**Kick-off: six-axis welding robot arm on its own floor stand**

Small fabrication shops ask us for a robot arm that carries a welding torch round frames and sheet-metal assemblies. They have no integrator, so the arm comes with its stand, ready to bolt down. We plan 400 a year. It is a mid-priced product: cost matters, but not at the expense of path quality.

**Work**
- 6 kg at the tool flange, with its centre of mass up to 150 mm ahead of the flange and 100 mm to the side. A 10 kg wire feeder rides above the elbow.
- Reach from the turning axis to the wrist centre: at least 1.4 m.
- Travel: the full circle round the stand without a dead sector; shoulder 170°, elbow 250°, hand tilt ±115°, forearm roll and flange roll ±300°.
- Speed: 140°/s on the three main axes, 300°/s on the wrist axes.
- Repeatability ±0.1 mm.

**Safety**
- The arm holds its position when power fails.
- The three main axes have hard stops that catch the loaded, stretched arm from full speed.

**Surroundings and service**
- Two-shift work among spatter, grinding dust and hosing down: IP65.
- A damaged hand must be exchangeable at the cell without draining gear oil.
- Arm and stand together weigh 400 kg at most.

**Fits to**
- Four M16 floor anchors on an 800 mm square.
- Tools to ISO 9409-1-40.
- Our existing cabinet: six 400 V servo outputs, 24 V for brakes and electronics, and one RS-485 line for joint positions.

**Who makes it**
We have general machining, sheet-metal, welding and assembly departments. Regular suppliers cover castings, forgings, mouldings, extrusions, gears, surface treatment, electronics and drive components.

The designer's answer:

**What the stretched arm asks of the shoulder**

The worst pose is the arm held out level with everything on it, so I fix the lengths first. I put the shoulder 260 mm out from the turning axis, the elbow 680 mm further, and the wrist centre 670 mm along the forearm. The elbow axis lies 35 mm above the forearm's centreline. That gives 260 + 680 + 671 = 1,611 mm of reach.

I budget 22 kg for the link arm, 50 kg for the elbow with its motors and 13 kg for the hand. With the feeder at the elbow, the shoulder holds 9.81 × (22 × 0.34 + 60 × 0.68 + 13 × 1.30 + 6 × 1.615) = 735 N m. A bought cycloidal reducer rated at 784 N m, 1,960 N m peak, carries that if my budget holds. Its ratio is 121:1, and a 2.5 kW motor with 8 N m gives 8 × 121 = 968 N m, so the reducer sets the limit. A planetary gearbox with 3 arcminutes of play would let the wrist move 1.2 mm at 1.4 m, which ends that idea.

The turning axis gets the same reducer and motor, which saves a type. The elbow holds only 9.81 × (13 × 0.62 + 6 × 0.935) = 134 N m, because its motors roughly balance the casting. A smaller reducer with 412 N m leaves plenty for acceleration.

The margin at the shoulder decides where the wrist motors go. Each weighs 3.9 kg. In the hand they would sit about 0.79 m further out than behind the elbow, and add 11.7 × 9.81 × 0.79 = 91 N m. That makes 826 N m, above the rating. So all three stand in a row behind the elbow.

For the elbow drive I consider a motor at the shoulder with a push rod. A parallelogram passes through its dead points within 180°, and the elbow needs 250°. The motor therefore sits on the elbow axis. A forked link also loses: with the arm stretched, the wrist motors reach 307 mm back along the link, so the fork would have to stay open over nearly half its length. I place the link arm wholly to one side. The price is a twist of about 79 kg × 9.81 × 0.208 m = 161 N m, so the link is a closed box, 132 mm high at the waist and 140 mm deep, with 9 mm walls.

Column, link arm, forearm and the hand's three main bodies are sand castings in A356, heat-treated to T6. At 400 a year a die-casting tool does not repay itself, and steel weldments would need every seat, boss and oil room built up from separate pieces. Sand casting asks for draft, cores with good prints, and 2 to 3 mm of stock on machined faces. Both reducer seats of the link arm are machined in one clamping, so its axes stay parallel.

**Turning more than once round**

Without a dead sector, the turning axis runs ±185°, and a fixed lug cannot stop 370° of travel. A lug on the column therefore pushes a dog on a loose ring, which swings 21° each way to one of two polyurethane buffers, 50 mm across and 45 mm long. I estimate 350 J and 36 kN at the buffer, still to be tested. At 185 mm radius that is 6.7 kN m into the stand.

This torque shapes the pedestal. Six flat legs, 120 × 12.7 mm, stand in pairs with their width along the sides of a triangle, 222 mm from the axis. Each takes 6.7 / (6 × 0.222) = 5 kN from the torque, which bends it to about 28 MPa. Turned a quarter round, its width would work at a lever of only 110 mm, and the stress would about double. Each floor anchor gets 6.7 / (4 × 0.566) = 3 kN of shear. Floor plate, legs and top disc are laser-cut S235, welded and painted. The robot's base plate goes on top with three M20 bolts, and sixteen M8 screws from below make one plate of the two.

**Three drives through one forearm**

Rolls of ±300° would twist any cable in the hand, so three coaxial tubes carry the motion instead. Two toothed belts drive the outer and middle tubes, and the third motor drives the inner one directly. The elbow's long pinion crosses over these tubes; with the 35 mm offset it clears the outer one by 3.5 mm.

The inner tube, 12.7 mm outside with a 3 mm wall, is the slender one. Over 444 mm it whirls at π/2 × 5,170 m/s × 3.6 mm / (444 mm)² = 148 Hz, about 8,900 rpm. It runs at 5,490.

In the hand, strain-wave reducers turn forearm roll (80:1), tilt (80:1) and flange (50:1). Mitre gears and two more belts bring the motion round the corners. The load acts 283 mm from the tilt axis, so it asks 6 × 9.81 × 0.283 = 17 N m, plus about 2.5 N m for the head; the reducer is rated at 34. The roll axis sees the same with the hand bent, against 63. The flange sees 6 N m against 16.

The tubes end in splined sockets that plug onto short hardened shafts in the hand. Those shafts have their own bearings and lip seals. Sixteen M6 screws release the hand, two M5 threads jack it off, and its oil stays in. The tubes are 42CrMo4, sawn and broached, the outer two with ground seats; the stub shafts are 16MnCr5, hobbed, hardened and ground. The tool flange is turned 42CrMo4, with a hardened land for its seal.

**Getting the cables past two joints**

Each motor has a resolver, a temperature sensor and a spring-applied brake. A converter board in the base turns six resolver signals into the cabinet's RS-485 line, so one power cable and one data cable reach the robot. Inside, twelve cables and two earth leads rise in a loose hose, 1,040 mm long, that twists with the turning axis. Eight of the cables and one earth lead go on in one conduit of 1,610 mm, which makes the loops at shoulder and elbow. It slides through two eyes on the link arm, so its whole length shares the twist. Hose and conduit can be reached from outside, in the link arm through its windows, and so be replaced.

**Putting it together**

The pedestal is anchored first. On the bench the column gets its lower reducer, the base plate and the trailing stop, and this unit drops onto two locating pins. Then come the motor, the shoulder drive, the link arm and the forearm. The hand is built complete and screwed on. The three tubes slide in from behind, and each is rocked until its spline enters. Two small lids in the forearm's wall give access to the belts. The harness goes in near the end. Screw-in gauge cartridges find zero on five axes, and slots for a setting blade do so at the flange.

**Against the memo**

- Load: the holding torque is met on the elbow and the wrist, by the sums above. On the shoulder it isn't shown: 735 of 784 N m, before the cables are counted, rests on my mass budget. The parts must be weighed with the cables, and above 784 N m a larger reducer is needed. The reducers' bearings are to be tested under the tilting load.
- Reach: met, 1,611 mm against 1,400.
- Travel: met. Full circle with ±185°, shoulder 190° for 170°, elbow 284° for 250°, tilt ±130° for ±115°, rolls ±350° for ±300°.
- Speed: met for single axes, 156°/s on the main three against 140, and 343, 362 and 659°/s in the wrist against 300. The flange motor then turns at 5,490 rpm of its 5,500. Wrist axes drive each other slightly, so the controller has to compensate and limit combined moves.
- Repeatability: to be tested.
- Holding without power: every motor has a brake; to be tested with full load.
- Hard stops: missed on the turning axis, whose buffer is chosen for the estimated 350 J, while my mass budget with the feeder gives ½ × 114 kg m² × (2.72 rad/s)² = 420 J; it is replaced after a blow. It has to give way to a buffer rated for those 420 J plus the spin of the motor's rotor and the motor's push during the stroke. Room for it must still be found, as one stop block already stands close to the mastering post, and the 36 kN, with the loads I derived from it for the stand, must then be worked out again. Not shown on the elbow, which has the same small buffers as the shoulder: its energy, with the rotor's spin and gravity, must be worked out before the test, and larger buffers fitted if these can't take it. Missed on the shoulder, whose small buffers rely on the arm being braked first. There the same budget raises the estimate from 205 J to ½ × 68 kg m² × (2.72 rad/s)² = 250 J, and stopping that in the 6° before the buffer takes 2,400 N m, above the reducer's peak of 1,960 N m even before gravity is counted. This is the first thing I would strengthen: larger buffers must stop the arm by themselves, taking the 250 J and whatever gravity, the motor and its spinning rotor add over their stroke. Their size and the force on the castings behind them are still to be worked out, and their length may use up some of the 20° of travel beyond the brief. The model that follows still has the old buffers on both axes; the new ones must catch the loaded arm on test before release.
- IP65: lip seals, sealant and a gasket are in place; to be tested.
- Hand exchange without draining: met, as the sealed stub shafts stay in the hand.
- Mass: met on estimate, 235 kg for the arm and 112 kg for the pedestal, 347 kg together of 400.
- Anchors and tool face: met, with four 20 mm holes on an 800 mm square, and seven M6 threads and a pin hole on a 40 mm circle. Cabinet: voltages and data line match; that its outputs give the 5.5 A of the largest motors must be confirmed.
- Two-shift work: to be tested, after the reducers' life has been worked out for a welding cycle. The hose and the conduit flex more tightly than I would like for long life, so I treat both as wearing parts. That stays open: a flexing test under spatter must give their replacement interval, or their bends must be widened.
- Cost: not costed.

design.py (build123d, millimetres) builds the pieces and their assembly, and ends with product, the parts list, where each made piece names the folder of its shop programs. Its other words: bodies: what moves as one, the first standing still; joins: how the copies of a body hold; joints: a tree, each at 0 in the pose drawn; stops: copies that meet at the end of a range; couples: gears, screws, belts and cables; followers: pushed along until they touch; cables: drawn only; order: each copy with the way it comes from, and how far; show: about six seconds of the product at work; stands: false if it is held, hung or bolted down; mounted: what a wall, door or bench holds; yearly: how many are made in a year; spec: the ratings, loads, sizes and flows of such a product; drives: what moves each axis; tools: tool points with their payload; harnesses: wires and cables with their ends, holds and runs, cut to length. Part 1 of 4:

FILE: design.py
import math
from collections import namedtuple
from functools import cache

from build123d import *


# ---------------------------------------------------------------- axes and pose
SHOULDER_OUT, SHOULDER_UP, LINK_L, ELBOW_DROP, FOREARM_L, HAND_L = 260, 430, 680, 35, 670, 115
A2_POSE, A3_POSE, A6_POSE = -155, 153.5, -13
A3_MASTERING, A5_MASTERING = -110, 90  # where their gauge pins find the notches; A1, A4 and A6 do at 0, and A2 upright
RANGES = {"A1": (-185, 185), "A2": (-155, 35), "A3": (-130, 154), "A4": (-350, 350), "A5": (-130, 130), "A6": (-350, 350)}

# ---------------------------------------------------------------- shop sizes
STOCK, DRAFT, LEAD_IN = 3, 2, 0.5  # machining stock and draft of castings, chamfer of seats
SLIP, PRESS = 0.04, 0.02  # off a shaft that slips into its seat, onto one that is pressed
PILOT_PLAY, BEARING_FIT = 0.08, {9: 0.01, 17: 0.012, 20: 0.014, 25: 0.014, 35: 0.008}  # off a large pilot; m5 seats of ball bearings, and k5 for the 35 on aluminium
HOUSING_FIT, BOND_GAP = 0.012, 0.02  # M7 seats of outer rings; the play of a ring that is set in retaining compound
LIP_SQUEEZE, SEAL_GRIP = 0.45, 0.15  # of a shaft seal's lip, and of its rubber case
REAM_SHORT = 0.6  # a reamer stops so far above the drill's cone
PITCH = {3: 0.5, 4: 0.7, 5: 0.8, 6: 1, 8: 1.25, 10: 1.5, 12: 1.75, 16: 2, 20: 2.5}
TAP_DRILL = {3: 2.5, 4: 3.3, 5: 4.2, 6: 5, 8: 6.8, 10: 8.5, 12: 10.2, 16: 14, 20: 17.5}
CLEAR = {3: 3.4, 4: 4.5, 5: 5.5, 6: 6.6, 8: 9, 10: 11, 12: 13.5, 16: 18, 20: 22}
CLINCH = {5: (6.4, 8.7, 2), 6: (8.7, 11, 4)}  # self-clinching nuts: hole, body, height
CAP_HEAD = {3: (5.5, 2.5), 4: (7, 3), 5: (8.5, 4), 6: (10, 5), 8: (13, 6), 10: (16, 8), 12: (18, 10)}  # ISO 4762: head, key
CIRCLIPS = {9: (8.6, 1.1, 1, 1.7), 25: (23.9, 1.3, 1.2, 3)}  # DIN 471: the groove and its width, the ring's thickness and its back
SNAP_RING = (22.7, 1.1, 1, 1.75)  # for a 22 bore, likewise
DOWEL, SMALL_DOWEL = (8, 16), (3, 20)  # a diamond pin, and ISO 2338

# ---------------------------------------------------------------- pedestal and base
FLOOR_W, FLOOR_T, ANCHOR_PITCH = 900, 9.53, 800  # plate and sheet have the thicknesses of inch stock
LEG_W, LEG_T, LEG_H, LEG_OUT, LEG_SIDE = 120, 12.7, 335, 222, 110
TOP_D, TOP_T, TOP_EYE_R = 600, 12.7, 282
TOP_HOLE_D = 150  # for the heads of the A1 hub screws, and the way to the drain plug
BASE_T, BASE_R, BASE_REAR, BASE_BOLT_R, BASE_PIN = 19.05, 283, -268, 250, (245, 40)
BASE_RING_R, BASE_INNER_R, BASE_RING_HOLES, BASE_RING_TURN = 155, 116, 16, -4
LOCATOR_D, LOCATOR_SHANK, LOCATOR_L = 20, 12, 12  # DIN 6321 pins
BASE_RECESS = 2  # centres the A1 reducer
POST_X, POST_D, POST_H = -228, 25, 136
# A1 turns more than once round, so a lug on the column takes the dog of a loose ring along to one of two buffers
TRAIL_AT, TRAIL_D, TRAIL_T, TRAIL_PLAY, SLIDE_D, SLIDE_T = 130, 180, 18.1, 0.6, 220, 2
DOG_W, DOG_H, DOG_R, STOP1_R, STOP1_UP, LUG1_R, LUG1_Z, LUG1_HALF = 31.75, 50.8, (132, 211), 185, 38, 153, 55, 14.5
STOP_BLOCK_L, STOP_BLOCK_W, STOP_BLOCK_H, STOP_BLOCK_PITCH = 60, 31.75, 63.5, 28

TRAY_X, TRAY_HALF, TRAY_H, TRAY_T, TRAY_SCREW = (-600, BASE_REAR), 156, 36, 4.76, (-292, 122)
HOUSE_X, HOUSE_HALF, HOUSE_H, HOUSE_FOOT, SHEET_T = (-590, -374), 68, 220, 24, 3.04
ROOF_FLAP = (-477, -23)  # the corner of the rear cover where it lies on the roof
FRAME_W, GASKET_T, GASKET_SQUEEZE = 20, 2, 0.3  # behind the rear cover
BOX_AT, BOX_TILT, BOX_W, BOX_H, BOX_WALL, BOX_HOLE_D = (-484, 126), -25, 152, 84, 5, 84
BOARD_W, BOARD_T, BOARD_PITCH, STANDOFF_L = 112, 1.6, 100, 10  # resolver converter
HOSE_X, HOSE_D, BUNDLE_D, HOSE_FLANGE_PITCH = -432, 59.5, 23, 68
CONDUIT_BORE, CONDUIT_D = 28, 37.4
BRACKET_W, BRACKET_T, BRACKET_KNEE = 94, 6.35, 385
BRACKET_NECK, BRACKET_TOP, HOSE_HEAD_Z = (-130, 420), 476, 462  # the hose comes down behind the A1 motor

# ---------------------------------------------------------------- bought drives
# Cycloidal reducers
Cycloid = namedtuple("Cycloid", "flange_d flange_t case_r pilot_d back nose_d nose_z out_d out_z out_r screw pin_r pin_d throw disc_t module gear_w dowel_r")
BIG = Cycloid(222, 15, 102, 180, 32, 160, 52, 150, 75, 63, 10, 77, 6, 1.3, 14, 1.25, 8, 48)
SMALL = Cycloid(190, 13, 87.5, 160, 26, 134, 33, 124, 50, 53, 8, 64, 5, 1.1, 11, 1, 7, 23)
CASE_SCREWS, HUB_SCREWS, RING_PINS, PINION_TEETH, CRANK_TEETH = 16, 18, 40, 18, 54
ELBOW_INNER_R, ELBOW_INNER_SCREWS = 37.5, 9
O_RING_CORD, O_RING_GROOVE, O_RING_Z = 3, (2.3, 4), -7  # on the pilot; groove depth and width to ISO 3601-2
O_RING_LEAD = (3, 20)  # length and angle of the cone that leads it into its bore
# Strain-wave reducers with a crossed-roller bearing, laid out the same way
Wave = namedtuple("Wave", "flange_d flange_t case_r body_d back cup_d cup_z out_d out_z out_bore out_r out_screw out_screws hub_bore hub_l ratio")
WAVE4 = Wave(115, 7, 53.5, 94, 29, 66, -4, 75, 19, 32, 26, 6, 8, 25, 14, 80)
WAVE5 = Wave(93, 5, 42.5, 72, 16, 52, -3, 55, 15, 28, 24, 4, 8, 9, 9, 80)
WAVE6 = Wave(83, 5, 38, 62, 20, 44, -3, 44, 9, 12, 11.5, 4, 6, 9, 9, 50)
WAVE_SCREWS, A5_THREAD_L = 12, 9.5
# Servo motors; z = 0 is the flange, the shaft looks up
Motor = namedtuple("Motor", "side length flange_t spigot_d hole_r hole_d notch shaft_d shaft_l end_screw bore_d socket_d")
MAIN_MOTOR = Motor(130, 192, 12, 110, 72.5, 9, 43, 22, 40, 6, 106, 26)
ELBOW_MOTOR = MAIN_MOTOR._replace(length=168)
WRIST_MOTOR = Motor(78, 165, 8, 60, 45, 6.6, 26.5, 14, 24, 5, 64, 20)
KEYS = {9: (2, 1.2, 1), 14: (5, 3, 2.3), 17: (5, 1.9, 1.3), 22: (6, 3.5, 2.8), 25: (6, 1.8, 2.4),  # shaft: width, depth in the shaft, depth in the hub
        **dict.fromkeys((20, 28), (3, 1.4, 1.8))}
SPLINE_MODULE, SPLINE_PLAY, SPLINE_LEAD = 0.5, 0.03, 3  # involute splines of the forearm, centred on their flanks and greased

# ---------------------------------------------------------------- column (z = 0 on the base face)
DISC_R, DISC_Z, DISC_T, RIM_IN_R = 270, 159, 10, 212
SKIRT_R, SKIRT_Z, COLUMN_WALL = 128, 46, 12  # skirt round the A1 reducer
A1_SEAT_Z, MOTOR_BACK = BASE_T - BASE_RECESS + BIG.out_z, 105
DRUM_R, DRUM_Y, A2_SEAT_Y = 135, (-65, 12), -45
# height, radius round A1, then x, y and radius of the nose under the shoulder
COLUMN_ROWS = [(163, 131, 165, -10, 68), (205, 125, 165, -15, 55), (260, 124, 205, -22, 43), (320, 122, 280, -26, 36),
               (380, 110, 325, -27, 33), (450, 82, 330, -27, 32), (525, 62, 290, -27, 31)]
CUP_MOUTH = (532, 61, 284, -27, 31)
CUP_EDGE = [(-150, 256), (-66, 270), (7, 311), (60, 366), (110, 435), (165, 515)]
OVERRUN = {"A1": 1.5, "A2": 6, "A3": 4}  # degrees from a software limit to its buffer
STOP2_R, STOP2_HALF, STOP3_R, STOP3_HALF, BUFFER_D, BUFFER_H, A1_BUFFER_D, A1_BUFFER_H = 120, 30, 120, 44, 32, 16, 50, 45
COLUMN_HOLDER, COLUMN_CLAMP = (-42, -203, 177), (-140, -128, 177)
GAUGE2_R = 148
EYE_BOSS_D, EYE_BOSS_H, EYE_SEAT_D = 30, 30, 38  # an eye bolt DIN 580 M12 turns on the seat, and lies on it with its collar of 30
HOLDER_AXIS, HOLDER_PITCH, HOLDER_T, HOLDER_COLLAR, HOLDER_SHOULDER = 27, 58, 24, 7, 35
HOSE_HOLDER_AXIS, HOSE_HOLDER_PITCH = 35, 76
GUIDE_EYE, GUIDE_BORE, GUIDE_T, GUIDE_WALL = (0, -17, 34), 56, 22, 5
WEAR_RING_D, WEAR_RING_T, WEAR_RING_AT, WEAR_RING_LEAN = 58, 24, (237, -220, 340), 6

# ---------------------------------------------------------------- link arm (x from A2 to A3)
HUB2_R, HUB3_R, WAIST_R, LINK_WALL, LINK_PARTING = 90, 77, 3400, 9, -146
LINK_ROWS = [(-138, 0), (-210, 3.5), (-282, 15)]  # y, and how far the flanks have leant in
LINK_BOW = [(-100, -154), (-40, -179), (40, -222), (126, -255), (230, -273), (350, -278), (470, -273), (570, -250), (640, -213), (710, -174), (765, -154)]
LINK_PADS, LINK_FLOORS = ((185, -273), (509, -273)), (-140, -134)
LINK_GUIDES = ((95, -183), (598, -173))

# ---------------------------------------------------------------- arm (x along A4, from under A3)
ARM_HALF, ARM_WALL, ARM_END, ELBOW_R, ELBOW_Y = 46, 9, 412, 106, -84
A3_SEAT_Y, A3_MOTOR_Y = -72, 50
MOTOR_FACE, A4_MOTOR_FACE, MOTOR_PITCH = -142, -122, 90
BULKHEAD = (-72, -58)  # carries the outer shaft
BELT_WINDOWS, BELT_WINDOW, BELT_LID_RIM, BELT_LID_T = [(-106, 42), (-88, -75)], (44, 60), 9, 1.52  # in the far wall, one beside each belt
ARM_PAD, ARM_PAD_Z, ARM_CLIP, CLIP_REACH = (189, -4), 62, (-88, ARM_HALF, 92), 23
ARM_HOLDER, ARM_HOLDER_TURN, CLAMP_BEHIND = (187, -22), 30, 24  # turned to follow the loop, which then runs out in one even bend
ARM_SPARE, SPARE_BOSS_D, SPARE_BOSS_Z = (268, 3), 40, (41, 50)  # an empty thread in the pad ends blind in a boss inside the forearm
ROOT_SCREW_R, PLATE_D, PLATE_T, PLATE_SCREW_R = 70, 110, 10, 42

# ---------------------------------------------------------------- wrist (origin on the wrist centre)
ROOT_X, ROOT_FLANGE_T, A4_SEAT_X, A5_SEAT_Y, A6_SEAT_X = ARM_END - FOREARM_L, 8, -207, 33, 87
NEAR_FACE, NEAR_GAP, FAR_GAP, FAR_FACE = -56, -33, 48, 61
HEAD_R, NOSE_R, SCOOP_R = 49, 45, 49
NECK_D, COLLAR_D, COLLAR_X, COLLAR_SCREW_R = 97, 120, (-172, -158.5), 52.5
COLLAR_DOWEL_R = 50.5
COLLAR_PILOT, GAUGE4_R, GAUGE5_R = 60, 52, 56  # the gauges of A4 and A5 stand on the underside
HOUSING_ROWS = [(-162, 110, 114, 52), (-135, 108, 102, 38), (-105, 106, 87, 22), (-75, 104, 73, 12), (-45, 102, 66, 8)]  # x, width, height, corner
COVER_T, COVER_WALL, COVER_REAR, COVER_R, COVER_BOSS = 16, 3, -157, 46, (-35, 0)
COVER_SCREWS = [(39.5, 0), *(p for x, z in ((-150, 38), (-78, 32), (7, 38.5)) for p in ((x, z), (x, -z)))]
FAR_COVER_SCREWS = [(35, 0), *(p for x, z in ((-98, 28.5), (-45, 31.5), (8, 34)) for p in ((x, z), (x, -z)))]
A5_CROSS_X, A6_CROSS_X, BELT_ROOM_R = -125, -95, 27.5  # cross shafts
Mitre = namedtuple("Mitre", "module teeth face front back hub_d bore")  # front, back: from the apex to the hub's ends
TUBE_MITRE, CROSS_MITRE, SMALL_MITRE = Mitre(1.5, 24, 7, 14.3, 39, 24, 17), Mitre(1.5, 24, 7, 14.3, 26, 13.5, 9), Mitre(1.25, 20, 5, 10, 21, 13.5, 9)
SLEEVE_L, SLEEVE_FLANGE_T = 28, 4
SHIM_T, SPRING_ROOM = 1, 1  # behind each spindle's hub, picked in tenths to set the mesh; the room of a wave washer
Sleeve = namedtuple("Sleeve", "d flange_d screw_r screw")
SLEEVE, WIDE_SLEEVE = Sleeve(30, 54, 23.5, 3), Sleeve(40, 54, 23.5, 3)
BELT_PITCH, BELT_W, BELT_BACK = 5, 9, 1.7
GROOVE_DEPTH, GROOVE_R, GROOVE_FLANK, GROOVE_TIP_R = 2.16, 1.6, 7, 0.48  # HTD 5M
ARM_PULLEY_TEETH, WRIST_PULLEY_TEETH = 32, 24
TAKE_UP = 1  # the A4 and A5 motors and the wrist's idlers slide so far each way to tension their belts
IDLER_OUT, IDLER_FOOT = 5.3, 9.5  # off the line of the pulleys, and above its seat
FLANGE_D, FLANGE_BORE, FLANGE_HOLE_R = 50, 25, 20  # ISO 9409-1-40


# ================================================================ sketches and features
X, Y, Z = Vector(1, 0, 0), Vector(0, 1, 0), Vector(0, 0, 1)


def facing(origin, normal, x_dir=None):
    """A plane whose x lies along the piece's x, or along its y if it faces along x."""
    return Plane(origin, x_dir or (Y if abs(normal.X) > 0.01 else X), normal)


def side(y):
    """The side view (x, z), seen from -y."""
    return facing((0, y, 0), -Y)


def polar(r, angle, about=(0, 0)):
    return about[0] + r * math.cos(math.radians(angle)), about[1] + r * math.sin(math.radians(angle))


def ring(r, count, first=0):
    return [polar(r, first + 360 * k / count) for k in range(count)]


def grid(w, h, about=(0, 0)):
    return sorted({(about[0] + i * w / 2, about[1] + j * h / 2) for i in (-1, 1) for j in (-1, 1)})


def outline(corners, on=Plane.XY):
    """A face through corners (x, y) or (x, y, radius)."""
    runs = []
    for before, corner, after in zip([corners[-1], *corners], corners, [*corners[1:], corners[0]]):
        p = Vector(corner[:2])
        if len(corner) == 2:
            runs.append((p,))
            continue
        u, v = (Vector(before[:2]) - p).normalized(), (Vector(after[:2]) - p).normalized()
        half, r = math.acos(u.dot(v)) / 2, corner[2]
        runs.append((p + u * (r / math.tan(half)), p + (u + v).normalized() * (r / math.sin(half) - r), p + v * (r / math.tan(half))))
    edges = []
    for run, following in zip(runs, [*runs[1:], runs[0]]):
        edges += [Edge.make_three_point_arc(*run)] if len(run) == 3 else []
        edges += [Edge.make_line(run[-1], following[0])] if (run[-1] - following[0]).length > 1e-6 else []
    return face_of(edges, on)


def face_of(edges, on=Plane.XY):
    face = Face(Wire(edges))
    return on * (face if face.normal_at().Z > 0 else -face)


def rectangle(w, h, r=0, on=Plane.XY, at=(0, 0)):
    return outline([(at[0] + i * w / 2, at[1] + j * h / 2, r)[:3 if r else 2] for i, j in ((-1, -1), (1, -1), (1, 1), (-1, 1))], on)


def disc(d, on=Plane.XY, at=(0, 0)):
    return face_of([Edge.make_circle(d / 2, Plane((*at, 0)))], on)


def egg(a, ra, b, rb, on=Plane.XY):
    """Two circles and the tangents between them."""
    way = math.degrees(math.atan2(b[1] - a[1], b[0] - a[0]))
    spread = math.degrees(math.acos((ra - rb) / math.dist(a, b)))
    p = [polar(ra, way + t, a) for t in (spread, 180, -spread)] + [polar(rb, way + t, b) for t in (-spread, 0, spread)]
    return face_of([Edge.make_three_point_arc(*p[:3]), Edge.make_line(p[2], p[3]), Edge.make_three_point_arc(*p[3:]), Edge.make_line(p[5], p[0])], on)


def under_curve(curve, corners, on):
    """A face bounded by a spline and closed through corners."""
    way = [curve[-1], *corners, curve[0]]
    return face_of([Edge.make_spline([Vector(p) for p in curve]), *(Edge.make_line(p, q) for p, q in zip(way, way[1:]))], on)


def spin(profile, on=Plane.XY, mode=Mode.ADD):
    """Revolves a half section (r, z) about the normal of a plane."""
    revolve(outline(profile, Plane(on.origin, on.x_dir, -on.y_dir)), Axis(on.origin, on.z_dir), mode=mode)


def rod(d, z0, z1, on=Plane.XY, spots=((0, 0),), mode=Mode.ADD):
    extrude([disc(d, on.offset(z0), spot) for spot in spots], z1 - z0, dir=on.z_dir, mode=mode)


def pad(face, height, edge=0, draft=DRAFT, mode=Mode.ADD):
    """A cast boss: drafted, with its top edge rounded."""
    way = face.normal_at()
    solid = Solid.extrude(face, way * height)
    if draft:
        solid = solid.draft([f for f in solid.faces() if abs(f.normal_at().dot(way)) < 0.01], Plane(face.center(), z_dir=way), draft)
    add(solid.fillet(edge, solid.faces().sort_by(Axis((0, 0, 0), way))[-1].edges()) if edge else solid, mode=mode)


def blend(radius):
    """Rounds the hollow corners that the last feature left on a casting."""
    fillet(edges(Select.NEW), radius)


# Machined features. Each lies on a plane whose normal points out of the metal.
CENTRE = ((0, 0),)
Faced = namedtuple("Faced", "on d inner height spots", defaults=(0, STOCK + 1, CENTRE))  # a round or ring-shaped face
Flat = namedtuple("Flat", "on w h r height spots", defaults=(8, STOCK + 1, CENTRE))  # an oblong face, pocket or keyway
Bore = namedtuple("Bore", "on d depth cored fit lead_in spots", defaults=(0, True, True, CENTRE))  # cored: the hole that is there before
Tapped = namedtuple("Tapped", "on spots d depth through fine", defaults=(0, 0))  # through: how far the core drill runs if it breaks out; fine: a fine pitch
Drilled = namedtuple("Drilled", "on spots d depth reamed", defaults=(False,))
Mouth = namedtuple("Mouth", "on d spots", defaults=(CENTRE,))  # the lead-in of a bore for an O-ring
Sunk = namedtuple("Sunk", "on spots d depth above", defaults=(0,))  # counterbores and spot faces


def core_depth(hole):
    return hole.through or hole.depth + 2 * PITCH[hole.d]


def core_d(hole):
    return hole.d - hole.fine if hole.fine else TAP_DRILL[hole.d]


def pilot_d(hole):
    return hole.d - (0.2 if hole.d < 13 else 0.5) * hole.reamed


def cutter(f):
    """The room that one feature takes, round the origin."""
    if isinstance(f, Flat):
        return Solid.extrude(rectangle(f.w, f.h, f.r), Z * f.height)
    r, point = f.d / 2, math.tan(math.radians(20))
    if isinstance(f, Faced):
        half = [(f.inner / 2, 0), (r, 0), (r, f.height), (f.inner / 2, f.height)]
    elif isinstance(f, Bore):
        half = [(0, 0), (0, -f.depth), (r, -f.depth), *([(r, -LEAD_IN), (r + LEAD_IN, 0)] if f.fit and f.lead_in else [(r, 0)])]
    elif isinstance(f, Mouth):
        deep, slope = O_RING_LEAD
        half = [(0, 0), (0, -deep), (r, -deep), (r + deep * math.tan(math.radians(slope)), 0)]
    elif isinstance(f, Tapped):
        core, deep = core_d(f) / 2, core_depth(f)
        half = [(0, 0), *([(0, -deep - core * point), (core, -deep), (core, -f.depth)] if deep > f.depth else [(0, -deep)]), (r, -f.depth), (r, 0)]
    elif isinstance(f, Drilled) and f.reamed:
        pilot, deep = pilot_d(f) / 2, f.depth + REAM_SHORT
        half = [(0, 0), (0, -deep - pilot * point), (pilot, -deep), (pilot, -f.depth), (r, -f.depth), (r, 0)]
    elif isinstance(f, Drilled):
        half = [(0, 0), (0, -f.depth - r * point), (r, -f.depth), (r, 0)]
    else:
        half = [(0, f.above), (0, -f.depth), (r, -f.depth), (r, f.above)]
    return Solid.revolve(outline(half, Plane.XZ), 360, Axis.Z)


def machine(features):
    if features:
        add([f.on.location * Pos(*spot) * cutter(f) for f in features for spot in f.spots], mode=Mode.SUBTRACT)


def turned_over(plane, offset=0):
    return Plane(plane.origin + plane.z_dir * offset, plane.x_dir, -plane.z_dir)


def radial(centre, angle, r, y):
    """A plane that faces away from a horizontal axis, at an angle in the side view."""
    (x, z), (dx, dz) = polar(r, angle, centre), polar(1, angle)
    return Plane((x, y, z), Y, (dx, 0, dz))


def buffer_seat(centre, angle, r, half, y, way):
    """Where a buffer stands that a lug, half as wide to each side, meets at this angle of the side view."""
    lug = radial(centre, angle, r, y)
    return Plane(lug.origin + lug.y_dir * (way * (half + BUFFER_H)), Y, lug.y_dir * -way)


# ================================================================ rotating column
SHOULDER = (SHOULDER_OUT, SHOULDER_UP)
DISC_TOP = Plane.XY.offset(DISC_Z + DISC_T)
A1_SEAT = facing((0, 0, A1_SEAT_Z), -Z, -X)
A2_SEAT = facing((SHOULDER_OUT, A2_SEAT_Y, SHOULDER_UP), -Y, -X)
A1_MOTOR, A2_MOTOR = A1_SEAT.offset(-MOTOR_BACK), A2_SEAT.offset(-MOTOR_BACK)
A2_BUFFERS = [buffer_seat(SHOULDER, -limit + way * OVERRUN["A2"], STOP2_R, STOP2_HALF, -100, way) for limit, way in zip(RANGES["A2"], (1, -1))]
A1_GAUGE = facing((POST_X, 0, DISC_Z + 26), Z)
A2_GAUGE = facing((SHOULDER_OUT, -38, SHOULDER_UP + GAUGE2_R), Y)
A2_LUG_FACE = turned_over(A2_GAUGE, -26)
COLUMN_EARTH = facing((-45, -82, A1_MOTOR.origin.Z), Z)
A1_FILLER = facing((0, 82, A1_MOTOR.origin.Z), Z)
A2_OIL_PORTS = [facing((SHOULDER_OUT, 29, SHOULDER_UP + r), Y) for r in (85, -85)]  # filler and drain, in the back of the drum
LIFTING_EYE = facing((182, -30, 545), Z)
LUG1_ROOT, DOG_Z = Plane((0, 0, DISC_Z), Vector(polar(1, TRAIL_AT - 180)), -Z), 2 * BASE_T + SLIDE_T
COLUMN_RIBS = [Tapped(side(-86), [(205, 203), (228.5, 248)], 8, 14), Tapped(side(-104), [(139, 304)], 8, 14)]
COLUMN_HOLDER_SEAT = facing(COLUMN_HOLDER, Z, Y)
COLUMN_CLAMP_SEAT = facing(COLUMN_CLAMP, Z, X)
BRACKET_SEAT, BRACKET_SCREWS = facing((-140, 0, 232), -X), grid(40, 30)
DISC_HOLES = [polar(256, a) for a in (-138, -92, -47, -2, 43, 88, 133)]
TIE_PAD = facing((-39, -251, DISC_TOP.origin.Z + 5), Z)
DISC_PADS = [polar(232, a) for a in (-122, -62, 62, 122)]
INPUT_SEAL = (35, 52, 7)


def column_section(row, inset=0):
    z, r, x, y, nose_r = row
    return egg((0, 0), r - inset, (x, y), nose_r - inset, Plane.XY.offset(z))


@cache
def shoulder_drum():
    with BuildPart() as drum:
        near, far = (A2_SEAT_Y - y for y in DRUM_Y)
        spin([(0, near), (DRUM_R - 1, near, 5), (DRUM_R + 1, far, 12), (88, far - 22), (0, far - 22)], A2_SEAT)
    return drum.part


def eye_boss(mode=Mode.ADD):
    pad(disc(EYE_BOSS_D, LIFTING_EYE.offset(-EYE_BOSS_H)), EYE_BOSS_H + STOCK, 2, mode=mode)


@cache
def column_skin():
    with BuildPart() as skin:
        loft([column_section(row) for row in COLUMN_ROWS])
        extrude(under_curve(CUP_EDGE, [(200, 560), (-150, 560)], side(150)), 300, mode=Mode.SUBTRACT)
        add(shoulder_drum())
        pad(rectangle(136, 136, 14, turned_over(A2_MOTOR, 42)), 42 + STOCK)
        with BuildPart() as table:
            top = DISC_Z + DISC_T
            spin([(0, SKIRT_Z), (SKIRT_R - 3, SKIRT_Z, 3), (SKIRT_R + 2, DISC_Z - 14, 20), (RIM_IN_R - 4, DISC_Z - 1), (DISC_R, DISC_Z, 3), (DISC_R, top, 3), (0, top)])
            cable_gap = [(*polar(142, 138), 12), (*polar(RIM_IN_R + 4, 138), 25), (*polar(RIM_IN_R + 8, 162), 150), polar(RIM_IN_R - 2, 187), polar(300, 185),
                         polar(300, 210), (*polar(142, 210), 12), (*polar(155, 188), 100), (*polar(155, 163), 100)]
            extrude(outline(cable_gap, DISC_TOP), -50, mode=Mode.SUBTRACT)
        blend(10)
        lean = (DISC_Z - DOG_Z - DOG_H) * math.tan(math.radians(1))
        flank = [Vector(r, lean - DOG_W / 2).rotate(Axis.Z, LUG1_HALF) for r in (SKIRT_R - 10, LUG1_R)]
        pad(outline([(p.X, -p.Y, 4) for p in flank] + [(p.X, p.Y, 4) for p in reversed(flank)], LUG1_ROOT), DISC_Z - LUG1_Z, 1.5, 1)  # stop lug; its flanks lie flat on the dog
        sunk = DISC_TOP.offset(-2)
        for w, h, r, spot, height in ((44, 50, 8, (POST_X - 9, 6), 18), (36, 84, 6, COLUMN_HOLDER[:2], 10), (26, 26, 6, COLUMN_CLAMP[:2], 10)):
            pad(rectangle(w, h, r, sunk, spot), height + STOCK, 2)
            blend(3)
        pad(outline([(*polar(r, a), 3) for r, a in ((212, 212), (265, 212), (265, 216), (212, 217))], sunk), 9.5, 2)
        for spot in DISC_PADS:
            pad(rectangle(56, 50, 6, Plane(sunk.from_local_coords(spot), Vector(spot), Z)), 8 + STOCK, 2)
            blend(3)
        pad(egg(polar(214, 216), 5, polar(210, 233), 5, sunk), 7, 2)  # rib beside the cables' gap
        pad(rectangle(32, 20, 4, TIE_PAD.offset(-7)), 7, 1.5)
        pad(outline([(225, 530), (295, 530), (283, 596, 14), (237, 596, 14)], side(-28)), 36, 0)  # gauge lug
        blend(5)
        pad(outline([(232, 566, 3), (288, 566, 3), (281, 594.5, 12), (239, 594.5, 12)], side(-62)), 30, 2)  # carries the riser, and is milled off
        eye_boss()
        pad(rectangle(64, 56, 8, BRACKET_SEAT.offset(-24)), 24, 2)
        pad(egg((196, 186), 11, (236, 262), 11, side(-30)), 56, 4)  # rib under the shoulder
        pad(egg((92, 236), 6, (140, 305), 10, side(-60)), 44, 3)
        blend(5)
        pad(egg((186, -60), 7, (177, -172), 5, sunk), 10, 3)
        for seat in A2_BUFFERS:  # their abutments follow the drum's rim
            outward = math.copysign(1, seat.y_dir.dot(seat.origin - A2_SEAT.origin))
            corners = [seat.from_local_coords((0, outward * up, -back)) for back, up in ((0, -17), (0, 18), (17, 14), (52, -26), (38, -48))]
            pad(outline([(p.X, p.Z, 4) for p in corners], side(-40)), 78, 2, 0)
    return skin.part


def gear_room(seat, mouth):
    """The cored room of a big reducer and its pinion, with a print at each end"""
    with BuildPart() as room:
        spin([(0, mouth), (114.5, mouth), (114, STOCK), (87, STOCK), (87, -13), (91.5, -17.5), (91.5, -38, 8), (85, -52, 6), (34, -60, 8), (32, -84, 3),
              (20, -85), (20, -MOTOR_BACK - 30), (0, -MOTOR_BACK - 30)], seat)
    return room.part


@cache
def column_rooms():
    with BuildPart() as cup:
        loft([column_section(row, COLUMN_WALL) for row in [*COLUMN_ROWS[:-1], CUP_MOUTH]])
        split(bisect_by=Plane.XY.offset(A1_MOTOR.origin.Z + STOCK))
        rod(2 * DRUM_R - 14, -150, 150, A2_SEAT, mode=Mode.SUBTRACT)
        eye_boss(Mode.SUBTRACT)
        extrude(outline([(-21, 176, 4), (31, 176, 4), (31, 218, 18), (-21, 218, 18)], side(-85)), 70)  # drain window
        pad(egg(polar(104, -38), 16, polar(118, -24), 22, Plane.XY.offset(190)), 14, draft=-3)  # thins the floor where the nose joins it
    return cup.part.solids().sort_by(SortBy.VOLUME)[-1], gear_room(A1_SEAT, 90), gear_room(A2_SEAT, 90)


def case_dowel(c):
    """Midway between two screws of a reducer's flange."""
    return [polar(c.case_r, 180 / CASE_SCREWS if c is BIG else 0)]


def dowel_hole(seat, spots):
    return Drilled(seat, spots, DOWEL[0], DOWEL[1] / 2 + 0.5, True)


def big_drive_seats(seat):
    motor = turned_over(seat, -MOTOR_BACK)
    return [Faced(seat, BIG.flange_d + 4, 170), Bore(seat, BIG.pilot_d, 17, 174, lead_in=False), Mouth(seat, BIG.pilot_d),
            Tapped(seat, ring(BIG.case_r, CASE_SCREWS), 10, 28), dowel_hole(seat, case_dowel(BIG)),
            Flat(motor, 142, 142, 14), Bore(motor, MAIN_MOTOR.spigot_d, 5, 40), Bore(motor.offset(-5), INPUT_SEAL[1], 9, 40),
            Tapped(motor, ring(MAIN_MOTOR.hole_r, 4, 45), 8, 20)]


COLUMN_CUTS = [*big_drive_seats(A1_SEAT), *big_drive_seats(A2_SEAT),
               Flat(A1_GAUGE, 54, 60, spots=[(-9, 6)]), Tapped(A1_GAUGE, CENTRE, 10, 14, 30), Tapped(A1_GAUGE, [(-19, -7.5)], 6, 12),
               Flat(COLUMN_HOLDER_SEAT, 94, 46), Tapped(COLUMN_HOLDER_SEAT, grid(HOLDER_PITCH, 0), 6, 12),
               Flat(COLUMN_CLAMP_SEAT, 36, 36), Tapped(COLUMN_CLAMP_SEAT, CENTRE, 8, 12), Flat(COLUMN_EARTH, 60, 24, 12, spots=[(18, 0)]), Tapped(COLUMN_EARTH, CENTRE, 6, 12),
               Faced(DISC_TOP.offset(6), 74, spots=DISC_PADS), Tapped(DISC_TOP.offset(6), DISC_PADS, 10, 21, 21), Tapped(DISC_TOP, DISC_HOLES, 6, 13, 13), Tapped(TIE_PAD, grid(16, 0), 6, 18, 18),
               Flat(A2_LUG_FACE, 80, 40, height=30, spots=[(0, 6)]), Sunk(A2_LUG_FACE, CENTRE, 22, 8), Sunk(A2_GAUGE, CENTRE, 22, 0, 16), Tapped(A2_GAUGE, CENTRE, 10, 22, 22),
               Faced(LIFTING_EYE, EYE_SEAT_D, height=8), Tapped(LIFTING_EYE, CENTRE, 12, 22), *COLUMN_RIBS,
               *(cut for port in A2_OIL_PORTS for cut in (Sunk(port, CENTRE, 20, 0, 6), Tapped(port, CENTRE, 12, 15, 39, 1.5))),
               Faced(A1_FILLER, 24), Tapped(A1_FILLER, CENTRE, 12, 14, 64, 1.5), Tapped(BRACKET_SEAT, BRACKET_SCREWS, 6, 12),
               *(Tapped(seat, CENTRE, 8, 11) for seat in A2_BUFFERS)]


def make_column():
    with BuildPart() as column:
        add(column_skin())
        add(column_rooms(), mode=Mode.SUBTRACT)
        machine(COLUMN_CUTS)
    return column.part


# ================================================================ link arm
HUB2, HUB3 = facing((0, A2_SEAT_Y - BIG.out_z, 0), Y), facing((LINK_L, A3_SEAT_Y - SMALL.out_z, 0), Y)
FLOOR2, FLOOR3 = (facing((x, y, 0), -Y) for x, y in zip((0, LINK_L), LINK_FLOORS))
LINK_GUIDE_SEATS = [facing((x, y, 0), -Y, -Z) for x, y in LINK_GUIDES]
HUB_SKIRTS, NOSE_PLAY = (52, 30), 2  # how far each hub reaches over its reducer, and the room round the reducer's nose
A3_GAUGE = facing((45, -61, 150), Y)  # on the arm
NOTCHES = [facing((GAUGE2_R, -69, 0), Y), facing((A3_GAUGE.offset(-31).origin - Z * ELBOW_DROP).rotate(Axis.Y, A3_MASTERING) + X * LINK_L, Y)]
SHOULDER_SPOTS = ring(BIG.out_r, HUB_SCREWS, 10)
ELBOW_SPOTS = ring(SMALL.out_r, HUB_SCREWS, 10) + ring(ELBOW_INNER_R, ELBOW_INNER_SCREWS)
RIB_PAD_HOLES = Tapped(side(LINK_PARTING), [polar(95.5, a) for a in (-91, -131)], 4, 8)


def link_section(y, inset):
    """Both hubs, and the hollow arcs of the waist between them."""
    ra, rb = HUB2_R + WAIST_R, HUB3_R + WAIST_R
    cx = (LINK_L ** 2 + ra ** 2 - rb ** 2) / (2 * LINK_L)
    centre, far = Vector(cx, math.sqrt(ra ** 2 - cx ** 2)), Vector(LINK_L, 0)
    upper = [centre * ((HUB2_R - inset) / ra), centre - Y * (WAIST_R + inset), far + (centre - far) * ((HUB3_R - inset) / rb)]
    lower = [Vector(p.X, -p.Y) for p in reversed(upper)]
    arcs = [upper, [upper[2], far + X * (HUB3_R - inset), lower[0]], lower, [lower[2], X * (inset - HUB2_R), upper[0]]]
    return face_of([Edge.make_three_point_arc(*arc) for arc in arcs], side(y))


def link_beam(wall):
    with BuildPart() as beam:
        loft([link_section(y - wall, inset + wall) for y, inset in LINK_ROWS])
        extrude(under_curve([(x, y + wall) for x, y in LINK_BOW], [(765, -320), (-100, -320)], Plane.XY.offset(-120)), 240, mode=Mode.SUBTRACT)
        ends = [f for f in beam.faces() if abs(f.normal_at().Y) > 0.7]
        fillet([edge for f in ends for edge in f.edges()], 7) if not wall else None
    return beam.part


@cache
def link_skin():
    with BuildPart() as skin:
        add(link_beam(0))
        for hub, r, skirt in zip((HUB2, HUB3), (HUB2_R, HUB3_R), HUB_SKIRTS):
            spin([(0, -22), (r - 0.9, -22), (r - 1.5 - skirt / 45, skirt, 1.5), (0, skirt)], hub)
            blend(8)
        for x, y in LINK_PADS:
            pad(rectangle(34, 62, 9, side(y + 16), (x, 0)), 16 + 2, 1.5)
            blend(3)
        inner = turned_over(side(-142))
        pad(rectangle(64, 2 * STOP2_HALF + 1.6, 6, inner, (108, 0)), 59, 3, 1)  # stop lugs
        pad(rectangle(40, 2 * STOP3_HALF + 1.2, 6, inner, (LINK_L - STOP3_R, 0)), 50, 4, 1)
        pad(egg((128, 0), 10, (GAUGE2_R, 0), 12.5, inner), 56, 2, 1)
        pad(disc(18, inner, (GAUGE2_R, 0)), 142 + NOTCHES[0].origin.Y, 2, 1)
        marks = [(*polar(r, a), 3) for r, a in ((80, -86), (100, -86), (100, -95), (95, -96))] + [(*polar(99, -111), 80)] + \
                [(*polar(r, a), 3) for r, a in ((95, -126), (100, -127), (100, -136), (80, -136))]
        pad(-outline([p if p[2] > 3 else (*p[:2], 1.5) for p in marks], side(LINK_PARTING)), 13, 0)  # rib with two pads
        blend(2)
        pad(-disc(20, side(LINK_PARTING), polar(HUB3_R, 18, (LINK_L, 0))), 33, 4)
    return skin.part


@cache
def link_room():
    with BuildPart() as room:
        add(link_beam(LINK_WALL))
        extrude(rectangle(LINK_L - 80, 300, on=side(-100), at=(LINK_L / 2, 0)), 200, mode=Mode.INTERSECT)
        for floor, hub_r, end, end_r in ((FLOOR2, 75, 86, 42), (FLOOR3, 63, -76, 38)):
            pad(egg((0, 0), hub_r, (end, 0), end_r, facing((floor.origin.X, -149, 0), -Y)), 150, draft=-1)
            rod(2 * hub_r - 2, 2, 20, floor)
        pad(disc(84, turned_over(FLOOR2, 3)), 9, 2)
        for x, y in LINK_GUIDES:
            pad(rectangle(26, 72, 7, side(-144), (x, 0)), -144 - y + STOCK, mode=Mode.SUBTRACT)
    return room.part


def hub_room(hub, reducer):
    """The hollow of a hub as cast; it is milled to take the reducer's nose."""
    with BuildPart() as room:
        spin([(0, 5), (reducer.nose_d / 2 + NOSE_PLAY - STOCK - 1, 5, 3), (reducer.nose_d / 2 + NOSE_PLAY - STOCK + 1, 90), (0, 90)], hub)
    return room.part


LINK_CUTS = [*(Bore(hub.offset(skirt + 1), c.nose_d + 2 * NOSE_PLAY, skirt - 4, c.nose_d, fit=False) for hub, c, skirt in zip((HUB2, HUB3), (BIG, SMALL), HUB_SKIRTS)),
             Bore(HUB2.offset(5), BIG.out_d, 5), Bore(HUB3.offset(5), SMALL.out_d, 5), dowel_hole(HUB2, [(BIG.dowel_r, 0)]), dowel_hole(HUB3, [(SMALL.dowel_r, 0)]), RIB_PAD_HOLES,
             Drilled(HUB2, SHOULDER_SPOTS, CLEAR[10], 23), Drilled(HUB3, ELBOW_SPOTS, CLEAR[8], 15), Sunk(FLOOR2, SHOULDER_SPOTS, 21, 0, 3), Sunk(FLOOR3, ELBOW_SPOTS, 17, 0, 3),
             *(cut for seat in LINK_GUIDE_SEATS for cut in (Flat(seat, 73, 28), Tapped(seat, grid(HOLDER_PITCH, 0), 6, 14))),
             *(cut for x, y in LINK_PADS for cut in (Flat(side(y), 44, 72, spots=[(x, 0)]), Tapped(side(y), grid(0, 32, (x, 0)), 8, 20, 20))),
             *(Drilled(notch, CENTRE, 6, 0.5) for notch in NOTCHES)]


def make_link_arm():
    with BuildPart() as link:
        add(link_skin())
        add([link_room(), hub_room(HUB2, BIG), hub_room(HUB3, SMALL)], mode=Mode.SUBTRACT)
        machine(LINK_CUTS)
    return link.part


# ================================================================ arm
ELBOW = (0, ELBOW_DROP)
ALONG = facing((0, 0, 0), X)
A3_SEAT = facing((0, A3_SEAT_Y, ELBOW_DROP), -Y, -X)
A3_MOTOR = A3_SEAT.offset(A3_SEAT_Y - A3_MOTOR_Y)
A4_MOTOR, A5_MOTOR, A6_MOTOR = (facing((x, 0, z), X) for x, z in ((A4_MOTOR_FACE, -MOTOR_PITCH), (MOTOR_FACE, MOTOR_PITCH), (MOTOR_FACE, 0)))
A3_BUFFERS = [buffer_seat(ELBOW, limit - 180 + way * OVERRUN["A3"], STOP3_R, STOP3_HALF, -106, way) for limit, way in zip(RANGES["A3"], (-1, 1))]
A3_FILLER, A3_DRAIN = facing((6, -43.5, 140), Z), facing((30, -43.5, -73), -Z)
LOAD_LUGS, PLATE_FIELD = [facing((x, 0, 151), Z) for x in (-111, 21)], facing((263, -35, 52), Z)
BELT_LID_SEATS = [facing((x, ARM_HALF - 1.5, z), Y) for x, z in BELT_WINDOWS]
BELT_LID = [length + 2 * BELT_LID_RIM for length in BELT_WINDOW]
BELT_LID_SCREWS = grid(*(length - 12 for length in BELT_LID))
ARM_TOP, ARM_CLIP_SEAT, ARM_FACE = Plane.XY.offset(ARM_PAD_Z), facing(ARM_CLIP, Y, Z), ALONG.offset(ARM_END)
ARM_HOLDER_SEAT, ARM_CLAMP_SEAT = (facing((*polar(back, ARM_HOLDER_TURN + 90, ARM_HOLDER), ARM_PAD_Z), Z, X.rotate(Axis.Z, ARM_HOLDER_TURN)) for back in (0, CLAMP_BEHIND))
ARM_EARTH = facing((240, 0, ARM_PAD_Z), Z)
ROOT_SPOTS = [polar(ROOT_SCREW_R, a + half) for half in (0, 180) for a in (30, 45, 60, 75, 105, 120, 135, 150)]
ELBOW_SEAL, ELBOW_WALL_Y, SEAL_BOSS = (22, 35, 7), (-27, -21), (48, 7)
ELBOW_SEAL_SEAT, BULKHEAD_SEAT = A3_SEAT.offset(A3_SEAT_Y - ELBOW_WALL_Y[0]), turned_over(ALONG, BULKHEAD[0])


def gear_case(on, inset=0):
    """Side view of the belt case behind the elbow."""
    rear, step, i = MOTOR_FACE - STOCK + 1.7 * inset, A4_MOTOR_FACE - STOCK + 1.7 * inset, inset
    return outline([(rear - 1, 143 - i, 10), (rear - 1, -46 + i, 6), (step - 1, -46 + i, 3), (step - 1, -134 + i, 10), (-84, -134 + i, 30), (62 - i, -52 + i, 30),
                    (72 - i, 100, 30), (10, 135 - i, 60)], on)


@cache
def arm_skin():
    with BuildPart() as skin:
        pad(gear_case(side(0)), ARM_HALF, 4.5, 1.2)
        mirror(about=Plane.XZ)
        spin([(0, 30), (68, 30), (60, 150, 400), (56, 338, 70), (79, 388, 28), (79, ARM_END + STOCK), (0, ARM_END + STOCK)], ALONG)
        blend(8)
        near = A3_SEAT_Y - ELBOW_Y
        spin([(0, near), (ELBOW_R - 1, near, 4), (ELBOW_R + 1, -48, 20), (86, -78), (0, -78)], A3_SEAT)
        pad(rectangle(138, 138, 14, turned_over(A3_MOTOR, 46)), 46 + STOCK)
        pad(rectangle(84, 84, 8, Plane.XY.offset(30), ARM_PAD), ARM_PAD_Z - 30 + STOCK, 2, 3)
        blend(8)
        pad(rectangle(70, 50, 6, Plane.XY.offset(40), (245, 0)), ARM_PAD_Z - 40 + STOCK - 0.5, 2, 3)
        blend(3)
        for lug, height in zip(LOAD_LUGS, (16, 36)):  # they carry the arm's extra load
            pad(rectangle(26, 52, 11, lug.offset(-height)), height + STOCK, 2)
        pad(disc(26, A3_DRAIN.offset(-16)), 16 + STOCK, 2)
        pad(outline([(22, 120), (68, 105), (60, 162, 8), (30, 162, 8)], side(A3_GAUGE.origin.Y)), 27, 3)  # gauge lug
        corners = [seat.origin + seat.y_dir * d for seat in A3_BUFFERS for d in (-17, 17)]
        corners = sorted([(146, 68), *((p.X, p.Z) for p in corners)], key=lambda p: math.atan2(p[1] - 63, p[0] - 130))
        pad(outline([(*p, 3) for p in corners], side(-20)), 104, 2, 0)  # stop block
        pad(egg((92, 54), 14, (128, 62), 14, side(-20)), 62, 3)
    return skin.part


@cache
def arm_room():
    with BuildPart() as room:
        extrude(gear_case(side(ARM_HALF - ARM_WALL), ARM_WALL), 2 * (ARM_HALF - ARM_WALL))
        spin([(0, 20), (36, 20), (36, 72), (54, 95, 10), (51, 150, 400), (47, 338, 70), (62, 374, 12), (51, 390), (51, ARM_END + 60), (0, ARM_END + 60)], ALONG)
        rod(150, A3_SEAT_Y - ELBOW_WALL_Y[1], 0, A3_SEAT, mode=Mode.SUBTRACT)  # wall of the oil room
        pad(disc(SEAL_BOSS[0], turned_over(A3_SEAT, A3_SEAT_Y - ELBOW_WALL_Y[1])), SEAL_BOSS[1], 4, mode=Mode.SUBTRACT)
        rod(2 * ELBOW_R - 14, -36, 0, A3_SEAT, mode=Mode.SUBTRACT)
        for port, depth in ((A3_FILLER, 64), (A3_DRAIN, 58)):  # walls of the oil ways
            rod(24, -depth, 0, port, mode=Mode.SUBTRACT)
        pad(-disc(SPARE_BOSS_D, Plane.XY.offset(SPARE_BOSS_Z[1]), ARM_SPARE), SPARE_BOSS_Z[1] - SPARE_BOSS_Z[0], 6, 55, Mode.SUBTRACT)
        extrude(rectangle(100, 66, on=ALONG.offset(BULKHEAD[0] - 2)), BULKHEAD[1] - BULKHEAD[0] + 2, mode=Mode.SUBTRACT)
        spin([(0, 40), (98.5, 40), (98, STOCK), (77, STOCK), (77, -11), (81, -15), (81, -29, 2), (69, -30), (67, -41, 4), (0, -41)], A3_SEAT)
        rod(22, -60, -30, A3_SEAT)
        rod(MAIN_MOTOR.spigot_d - 2 * STOCK, -35, 20, A3_MOTOR)
        for motor in (A4_MOTOR, A5_MOTOR, A6_MOTOR):
            rod(WRIST_MOTOR.spigot_d - 2 * STOCK, -35, 20, motor)
    return room.part


def wrist_motor_seat(motor):
    face = turned_over(motor)
    return [Bore(face, WRIST_MOTOR.spigot_d + 2 * TAKE_UP * (motor is not A6_MOTOR), 13, 54), Tapped(face, ring(WRIST_MOTOR.hole_r, 4, 45), 5, 13, 15)]

ARM_CUTS = [Faced(A3_SEAT, SMALL.flange_d + 4, 140), Bore(A3_SEAT, SMALL.pilot_d, 15, 154, lead_in=False), Mouth(A3_SEAT, SMALL.pilot_d),
            Tapped(A3_SEAT, ring(SMALL.case_r, CASE_SCREWS, 11.25), 8, 19), dowel_hole(A3_SEAT, case_dowel(SMALL)),
            Faced(ELBOW_SEAL_SEAT, 44), Bore(ELBOW_SEAL_SEAT, ELBOW_SEAL[1], ELBOW_SEAL[2] + 2, 22), Sunk(ELBOW_SEAL_SEAT, CENTRE, 29, 17),
            Flat(turned_over(A3_MOTOR), 144, 144, 14, 20), Bore(turned_over(A3_MOTOR), MAIN_MOTOR.spigot_d, 5, 104),
            Tapped(turned_over(A3_MOTOR), ring(MAIN_MOTOR.hole_r, 4, 45), 8, 16), Tapped(ARM_CLIP_SEAT, CENTRE, 6, 12, 12),
            Flat(turned_over(A6_MOTOR), 110, 206, height=5, spots=[(0, -52)]), Flat(turned_over(A4_MOTOR), 110, 92, height=5, spots=[(0, 5)]),
            *(cut for motor in (A4_MOTOR, A5_MOTOR, A6_MOTOR) for cut in wrist_motor_seat(motor)),
            Sunk(BULKHEAD_SEAT, CENTRE, 47.5, 0, 3), Bore(BULKHEAD_SEAT, 47, 7, lead_in=False), Sunk(BULKHEAD_SEAT, CENTRE, 43, 15),  # the wider mouth leads the bearing in
            *(cut for seat in BELT_LID_SEATS for cut in (Flat(seat, BELT_LID[0] + 1, BELT_LID[1] + 1, 6.5), Flat(seat.offset(-ARM_WALL), *BELT_WINDOW, 10, ARM_WALL), Tapped(seat, BELT_LID_SCREWS, 4, 9))),
            Faced(ARM_FACE, 166, 90), Bore(ARM_FACE, PLATE_D, 6.5, 102), Tapped(ARM_FACE, ROOT_SPOTS, 6, 14),
            Flat(ARM_TOP, 136, 94, spots=[(217, ARM_PAD[1])]), Tapped(ARM_TOP, [ARM_SPARE], 8, 12), Tapped(ARM_HOLDER_SEAT, grid(HOLDER_PITCH, 0), 6, 16, 32),
            Flat(PLATE_FIELD, 60, 40, height=10), Drilled(PLATE_FIELD, grid(24, 0, (-2, 13)), 3, 4),
            Tapped(ARM_CLAMP_SEAT, CENTRE, 8, 18, 18), Tapped(ARM_EARTH, CENTRE, 6, 18, 18),
            *(cut for lug in LOAD_LUGS for cut in (Flat(lug, 30, 56), Tapped(lug, grid(0, 28), 8, 12))),
            Sunk(A3_FILLER, CENTRE, 20, 0, 3), Tapped(A3_FILLER, CENTRE, 12, 15, 45, 1.5), Faced(A3_DRAIN, 28, height=6), Tapped(A3_DRAIN, CENTRE, 12, 15, 53, 1.5),
            Tapped(A3_GAUGE, CENTRE, 10, 14, 28),
            *(Tapped(seat, CENTRE, 8, 11) for seat in A3_BUFFERS)]


def make_arm():
    with BuildPart() as arm:
        add(arm_skin())
        add(arm_room(), mode=Mode.SUBTRACT)
        machine(ARM_CUTS)
    return arm.part


def make_belt_lid():
    with BuildPart() as lid:
        extrude(rectangle(*BELT_LID, 6), BELT_LID_T)
        rod(CLEAR[4], 0, BELT_LID_T, spots=BELT_LID_SCREWS, mode=Mode.SUBTRACT)
    return lid.part


# ================================================================ wrist castings
A4_SEAT, A5_SEAT, A6_SEAT = ALONG.offset(A4_SEAT_X), facing((0, A5_SEAT_Y, 0), Y), ALONG.offset(A6_SEAT_X)
ROOT_BACK, ROOT_FRONT = turned_over(ALONG, ROOT_X), ALONG.offset(ROOT_X + ROOT_FLANGE_T)
ROOT_OIL_PORTS = [facing((-238, 0, 61 * out.Z), out) for out in (Z, -Z)]


def case_spots(wave):
    return ring(wave.case_r, WAVE_SCREWS, 15)


def output_spots(wave):
    return ring(wave.out_r, wave.out_screws, 180 / wave.out_screws)


def cap_dowel(wave):
    """It clocks the cap that carries an axis's zero."""
    return [polar(wave.case_r, 180 if wave is WAVE4 else 90)]


@cache
def root_casting():
    with BuildPart() as root:
        back, flange, front = ROOT_X - 2, ROOT_X + ROOT_FLANGE_T + 1, A4_SEAT_X + 2
        spin([(32, back), (78.5, back), (78, flange, 1.5), (63.5, flange, 1), (61, front), (45, front), (44, -234, 3), (33, -234)], ALONG)
        for way in (-1, 1):  # a flat boss on each side
            pad(outline([(0, -17, 6), (42, -14.5, 14), (42, 14.5, 14), (0, 17, 6)], Plane((flange - 9, way * 54, 0), X.rotate(Axis.Z, -3 * way), (Y * way).rotate(Axis.Z, -3 * way))), 20, 5, 0)
    return root.part


ROOT_CUTS = [Faced(ROOT_BACK, 164, 56), Bore(ROOT_BACK, PLATE_D, 4, 64), Bore(ROOT_BACK.offset(-4), 70, 18, 64, False), Tapped(ROOT_BACK.offset(-4), ring(PLATE_SCREW_R, 4, 45), 4, 10),
             Faced(A4_SEAT, 128, 80), Bore(A4_SEAT, WAVE4.body_d, WAVE4.back + 1, 64), Tapped(A4_SEAT, case_spots(WAVE4), 4, 12), Drilled(A4_SEAT, cap_dowel(WAVE4), SMALL_DOWEL[0], 7, True),
             Sunk(ROOT_FRONT, ROOT_SPOTS, 11, 0, 3), Drilled(ROOT_BACK, ROOT_SPOTS, CLEAR[6], ROOT_FLANGE_T + 1), Tapped(ROOT_BACK, ring(ROOT_SCREW_R, 2, 90), 5, 11, 11),  # to jack the wrist off
             *(cut for port in ROOT_OIL_PORTS for cut in (Sunk(port, CENTRE, 15, 0, 4), Tapped(port, CENTRE, 10, 11, 30, 1)))]


def make_wrist_root():
    with BuildPart() as root:
        add(root_casting())
        machine(ROOT_CUTS)
    return root.part


NECK_X, HOUSING_BACK = A4_SEAT_X + WAVE4.out_z, turned_over(ALONG, COLLAR_X[1])
COLLAR_SPOTS = [polar(COLLAR_SCREW_R, a + 90 * quarter) for quarter in range(4) for a in (20, 45, 70)]
NOSE_BEARING_X = -81  # the front bearing of the innermost shaft
A5_CROSS, A6_CROSS, A6_PITCH, A5_INPUT = facing((A5_CROSS_X, 0, 0), Y), facing((A6_CROSS_X, 0, 0), -Y), side(0), facing((0, 0, 0), Y)
A5_BUFFERS = [Plane(p.origin + p.y_dir * (way * (SCOOP_R + 1)), Y, p.y_dir * -way) for way in (1, -1) for p in [radial((0, 0), way * RANGES["A5"][1], 74, 0)]]
HOUSING_FILLER, HOUSING_SPARE = facing((-133, -42, 41), Z), facing((-98, -30, 38), Z)  # the second is a plugged thread for a hose holder
NAMEPLATE = Plane((-121, -3, 45), Y, Z.rotate(Axis.Y, 10))
A4_GAUGE = facing((COLLAR_X[1], 0, -GAUGE4_R), X)
A5_GAUGE, A5_NOTCH = facing(Vector(GAUGE5_R, FAR_FACE).rotate(Axis.Y, A5_MASTERING), Y), facing((GAUGE5_R, NOSE_R - 2.5, 0), Y)


def sleeve_seat(axis, mitre):
    return axis.offset(mitre.back + SHIM_T + SLEEVE_L - SLEEVE_FLANGE_T)


IDLER_SEATS = [sleeve_seat(facing((x / 2, 0, IDLER_OUT), out), mitre) for x, out, mitre in ((A5_CROSS_X, Y, CROSS_MITRE), (A6_CROSS_X, -Y, SMALL_MITRE))]


def cover_outline(on, inset=0):
    """Side view of the fork's near side and its cover."""
    r, rear = COVER_R - inset, COVER_REAR + inset
    upper = [(r, r * 1.26, r - 0.3), (-58, 35.5 - inset, 110), (rear, 47 - inset, 7.5)]
    return outline([*upper, *((x, -z, radius) for x, z, radius in reversed(upper))], on)


def far_cover_outline(on, inset=0):
    return egg((A5_CROSS_X, 0), 33 - inset, (0, 0), 42 - inset, on)


@cache
def housing_skin():
    with BuildPart() as skin:
        pad(cover_outline(side(-20), -0.7), -NEAR_FACE - 20 + STOCK, draft=1.1)
        pad(far_cover_outline(turned_over(side(-5)), -1.2), FAR_FACE + 5 + STOCK, draft=1)
        loft([rectangle(w, h, r, ALONG.offset(x)) for x, w, h, r in HOUSING_ROWS])
        extrude(egg((0, 0), HEAD_R + 4, (60, 0), HEAD_R + 20, side(FAR_GAP - 2)), FAR_GAP - NEAR_GAP - 4, mode=Mode.SUBTRACT)
        for limit in RANGES["A5"]:
            spin([(0, 25), (28, 25), (SCOOP_R, 47, 20), (SCOOP_R, 150), (0, 150)], radial((0, 0), limit, 0, 0), Mode.SUBTRACT)
        extrude(egg((0, 0), 26, (0, -GAUGE5_R), 11, side(FAR_FACE + STOCK)), FAR_FACE + STOCK - FAR_GAP - 1)  # gauge lug
        pad(disc(22, HOUSING_SPARE.offset(-8)), 14, 2, 5)
    return skin.part


def sleeve_cuts(axis, mitre, sleeve):
    seat = sleeve_seat(axis, mitre)
    return [Bore(seat, sleeve.d, abs(seat.origin.Y) if axis.origin.X else 16), Tapped(seat, ring(sleeve.screw_r, 4, 45), sleeve.screw, 2 * sleeve.screw + 1.5)]


CENTRING_SEAT, CENTRING_FLANGE_D = A5_INPUT.offset(FAR_FACE - 7), 56
HOUSING_CUTS = [Faced(HOUSING_BACK, 140), Bore(HOUSING_BACK, COLLAR_PILOT, 3.5, 33), Sunk(HOUSING_BACK, CENTRE, 39, 54.5), Sunk(HOUSING_BACK, CENTRE, 29, NOSE_BEARING_X - COLLAR_X[1]),
                Bore(turned_over(ALONG, NOSE_BEARING_X), 17, 5 + SPRING_ROOM, lead_in=False), Sunk(turned_over(ALONG, NOSE_BEARING_X), CENTRE, 17.5, 0.3),
                Tapped(HOUSING_BACK, COLLAR_SPOTS, 4, 8), Drilled(HOUSING_BACK, [(0, -COLLAR_DOWEL_R)], SMALL_DOWEL[0], 7, True), Sunk(turned_over(A4_GAUGE), CENTRE, 20, 60),
                Flat(side(NEAR_FACE), 214, 110, spots=[(-52, 0)]), Flat(turned_over(side(FAR_FACE)), 214, 110, spots=[(-52, 0)]),
                Flat(sleeve_seat(A6_PITCH, SMALL_MITRE), 2 * BELT_ROOM_R - A6_CROSS_X, 2 * BELT_ROOM_R, BELT_ROOM_R, 10, [(A6_CROSS_X / 2, 0)]),
                Flat(A5_INPUT.offset(FAR_FACE - 3), 46 - A5_CROSS_X, 46, 23, 3, [(A5_CROSS_X / 2, 0)]),
                Faced(sleeve_seat(A5_CROSS, CROSS_MITRE), 2 * BELT_ROOM_R, 0, 10),
                *sleeve_cuts(A5_CROSS, CROSS_MITRE, WIDE_SLEEVE), *sleeve_cuts(A6_CROSS, SMALL_MITRE, SLEEVE), *sleeve_cuts(A6_PITCH, SMALL_MITRE, SLEEVE),
                Faced(CENTRING_SEAT, CENTRING_FLANGE_D + 1, 0, 7), Bore(CENTRING_SEAT, WAVE5.out_bore, 9), Drilled(CENTRING_SEAT, output_spots(WAVE5), CLEAR[4], 9),
                Faced(A5_GAUGE, 34), Tapped(A5_GAUGE, CENTRE, 10, 16, 16),
                *(cut for seat in IDLER_SEATS for cut in (Faced(seat, 24, height=8), Tapped(seat, CENTRE, 4, 8))),
                Tapped(side(NEAR_FACE), COVER_SCREWS, 4, 8), Tapped(turned_over(side(FAR_FACE)), FAR_COVER_SCREWS, 4, 8),
                *(Flat(facing((0, (NEAR_GAP + FAR_GAP) / 2, -half.Z), half), 2 * HEAD_R + 18, FAR_GAP - NEAR_GAP, height=COVER_R + 3) for half in (Z, -Z)),  # the fork
                Sunk(HOUSING_FILLER, CENTRE, 15, 0, 8), Tapped(HOUSING_FILLER, CENTRE, 10, 11, 43, 1), Drilled(facing((HOUSING_FILLER.origin.X, -12, 0), Y), CENTRE, 8, 30),  # on to the gear room
                Sunk(HOUSING_SPARE, CENTRE, 13, 0, 8), Tapped(HOUSING_SPARE, CENTRE, 10, 11, fine=1), Flat(NAMEPLATE, 54, 26, 3.2, 5),
                *(cut for seat in A5_BUFFERS for cut in (Sunk(seat, CENTRE, 21, 0, 4), Tapped(seat, CENTRE, 4, 6)))]


def make_wrist_housing():
    with BuildPart() as housing:
        add(housing_skin())
        machine(HOUSING_CUTS)
    return housing.part


def cover_skin(near):
    with BuildPart() as skin:
        pad((cover_outline if near else far_cover_outline)(Plane.XY.offset(-2)), COVER_T + 2, 6)
        if near:
            pad(disc(44, Plane.XY.offset(COVER_T - 1), COVER_BOSS), 2.5, 1, 10)
            pad(rectangle(66, 40, 3, Plane.XY.offset(COVER_T - 1), (-93, 0)), 2, 0.5, 10)  # field for the maker's plate
    return skin.part


def cover_room():
    with BuildPart() as room:
        pad(egg((A5_CROSS_X, 0), 24, (0, 0), 26, Plane.XY.offset(-10)), COVER_T - COVER_WALL + 8, 1)
    return room.part
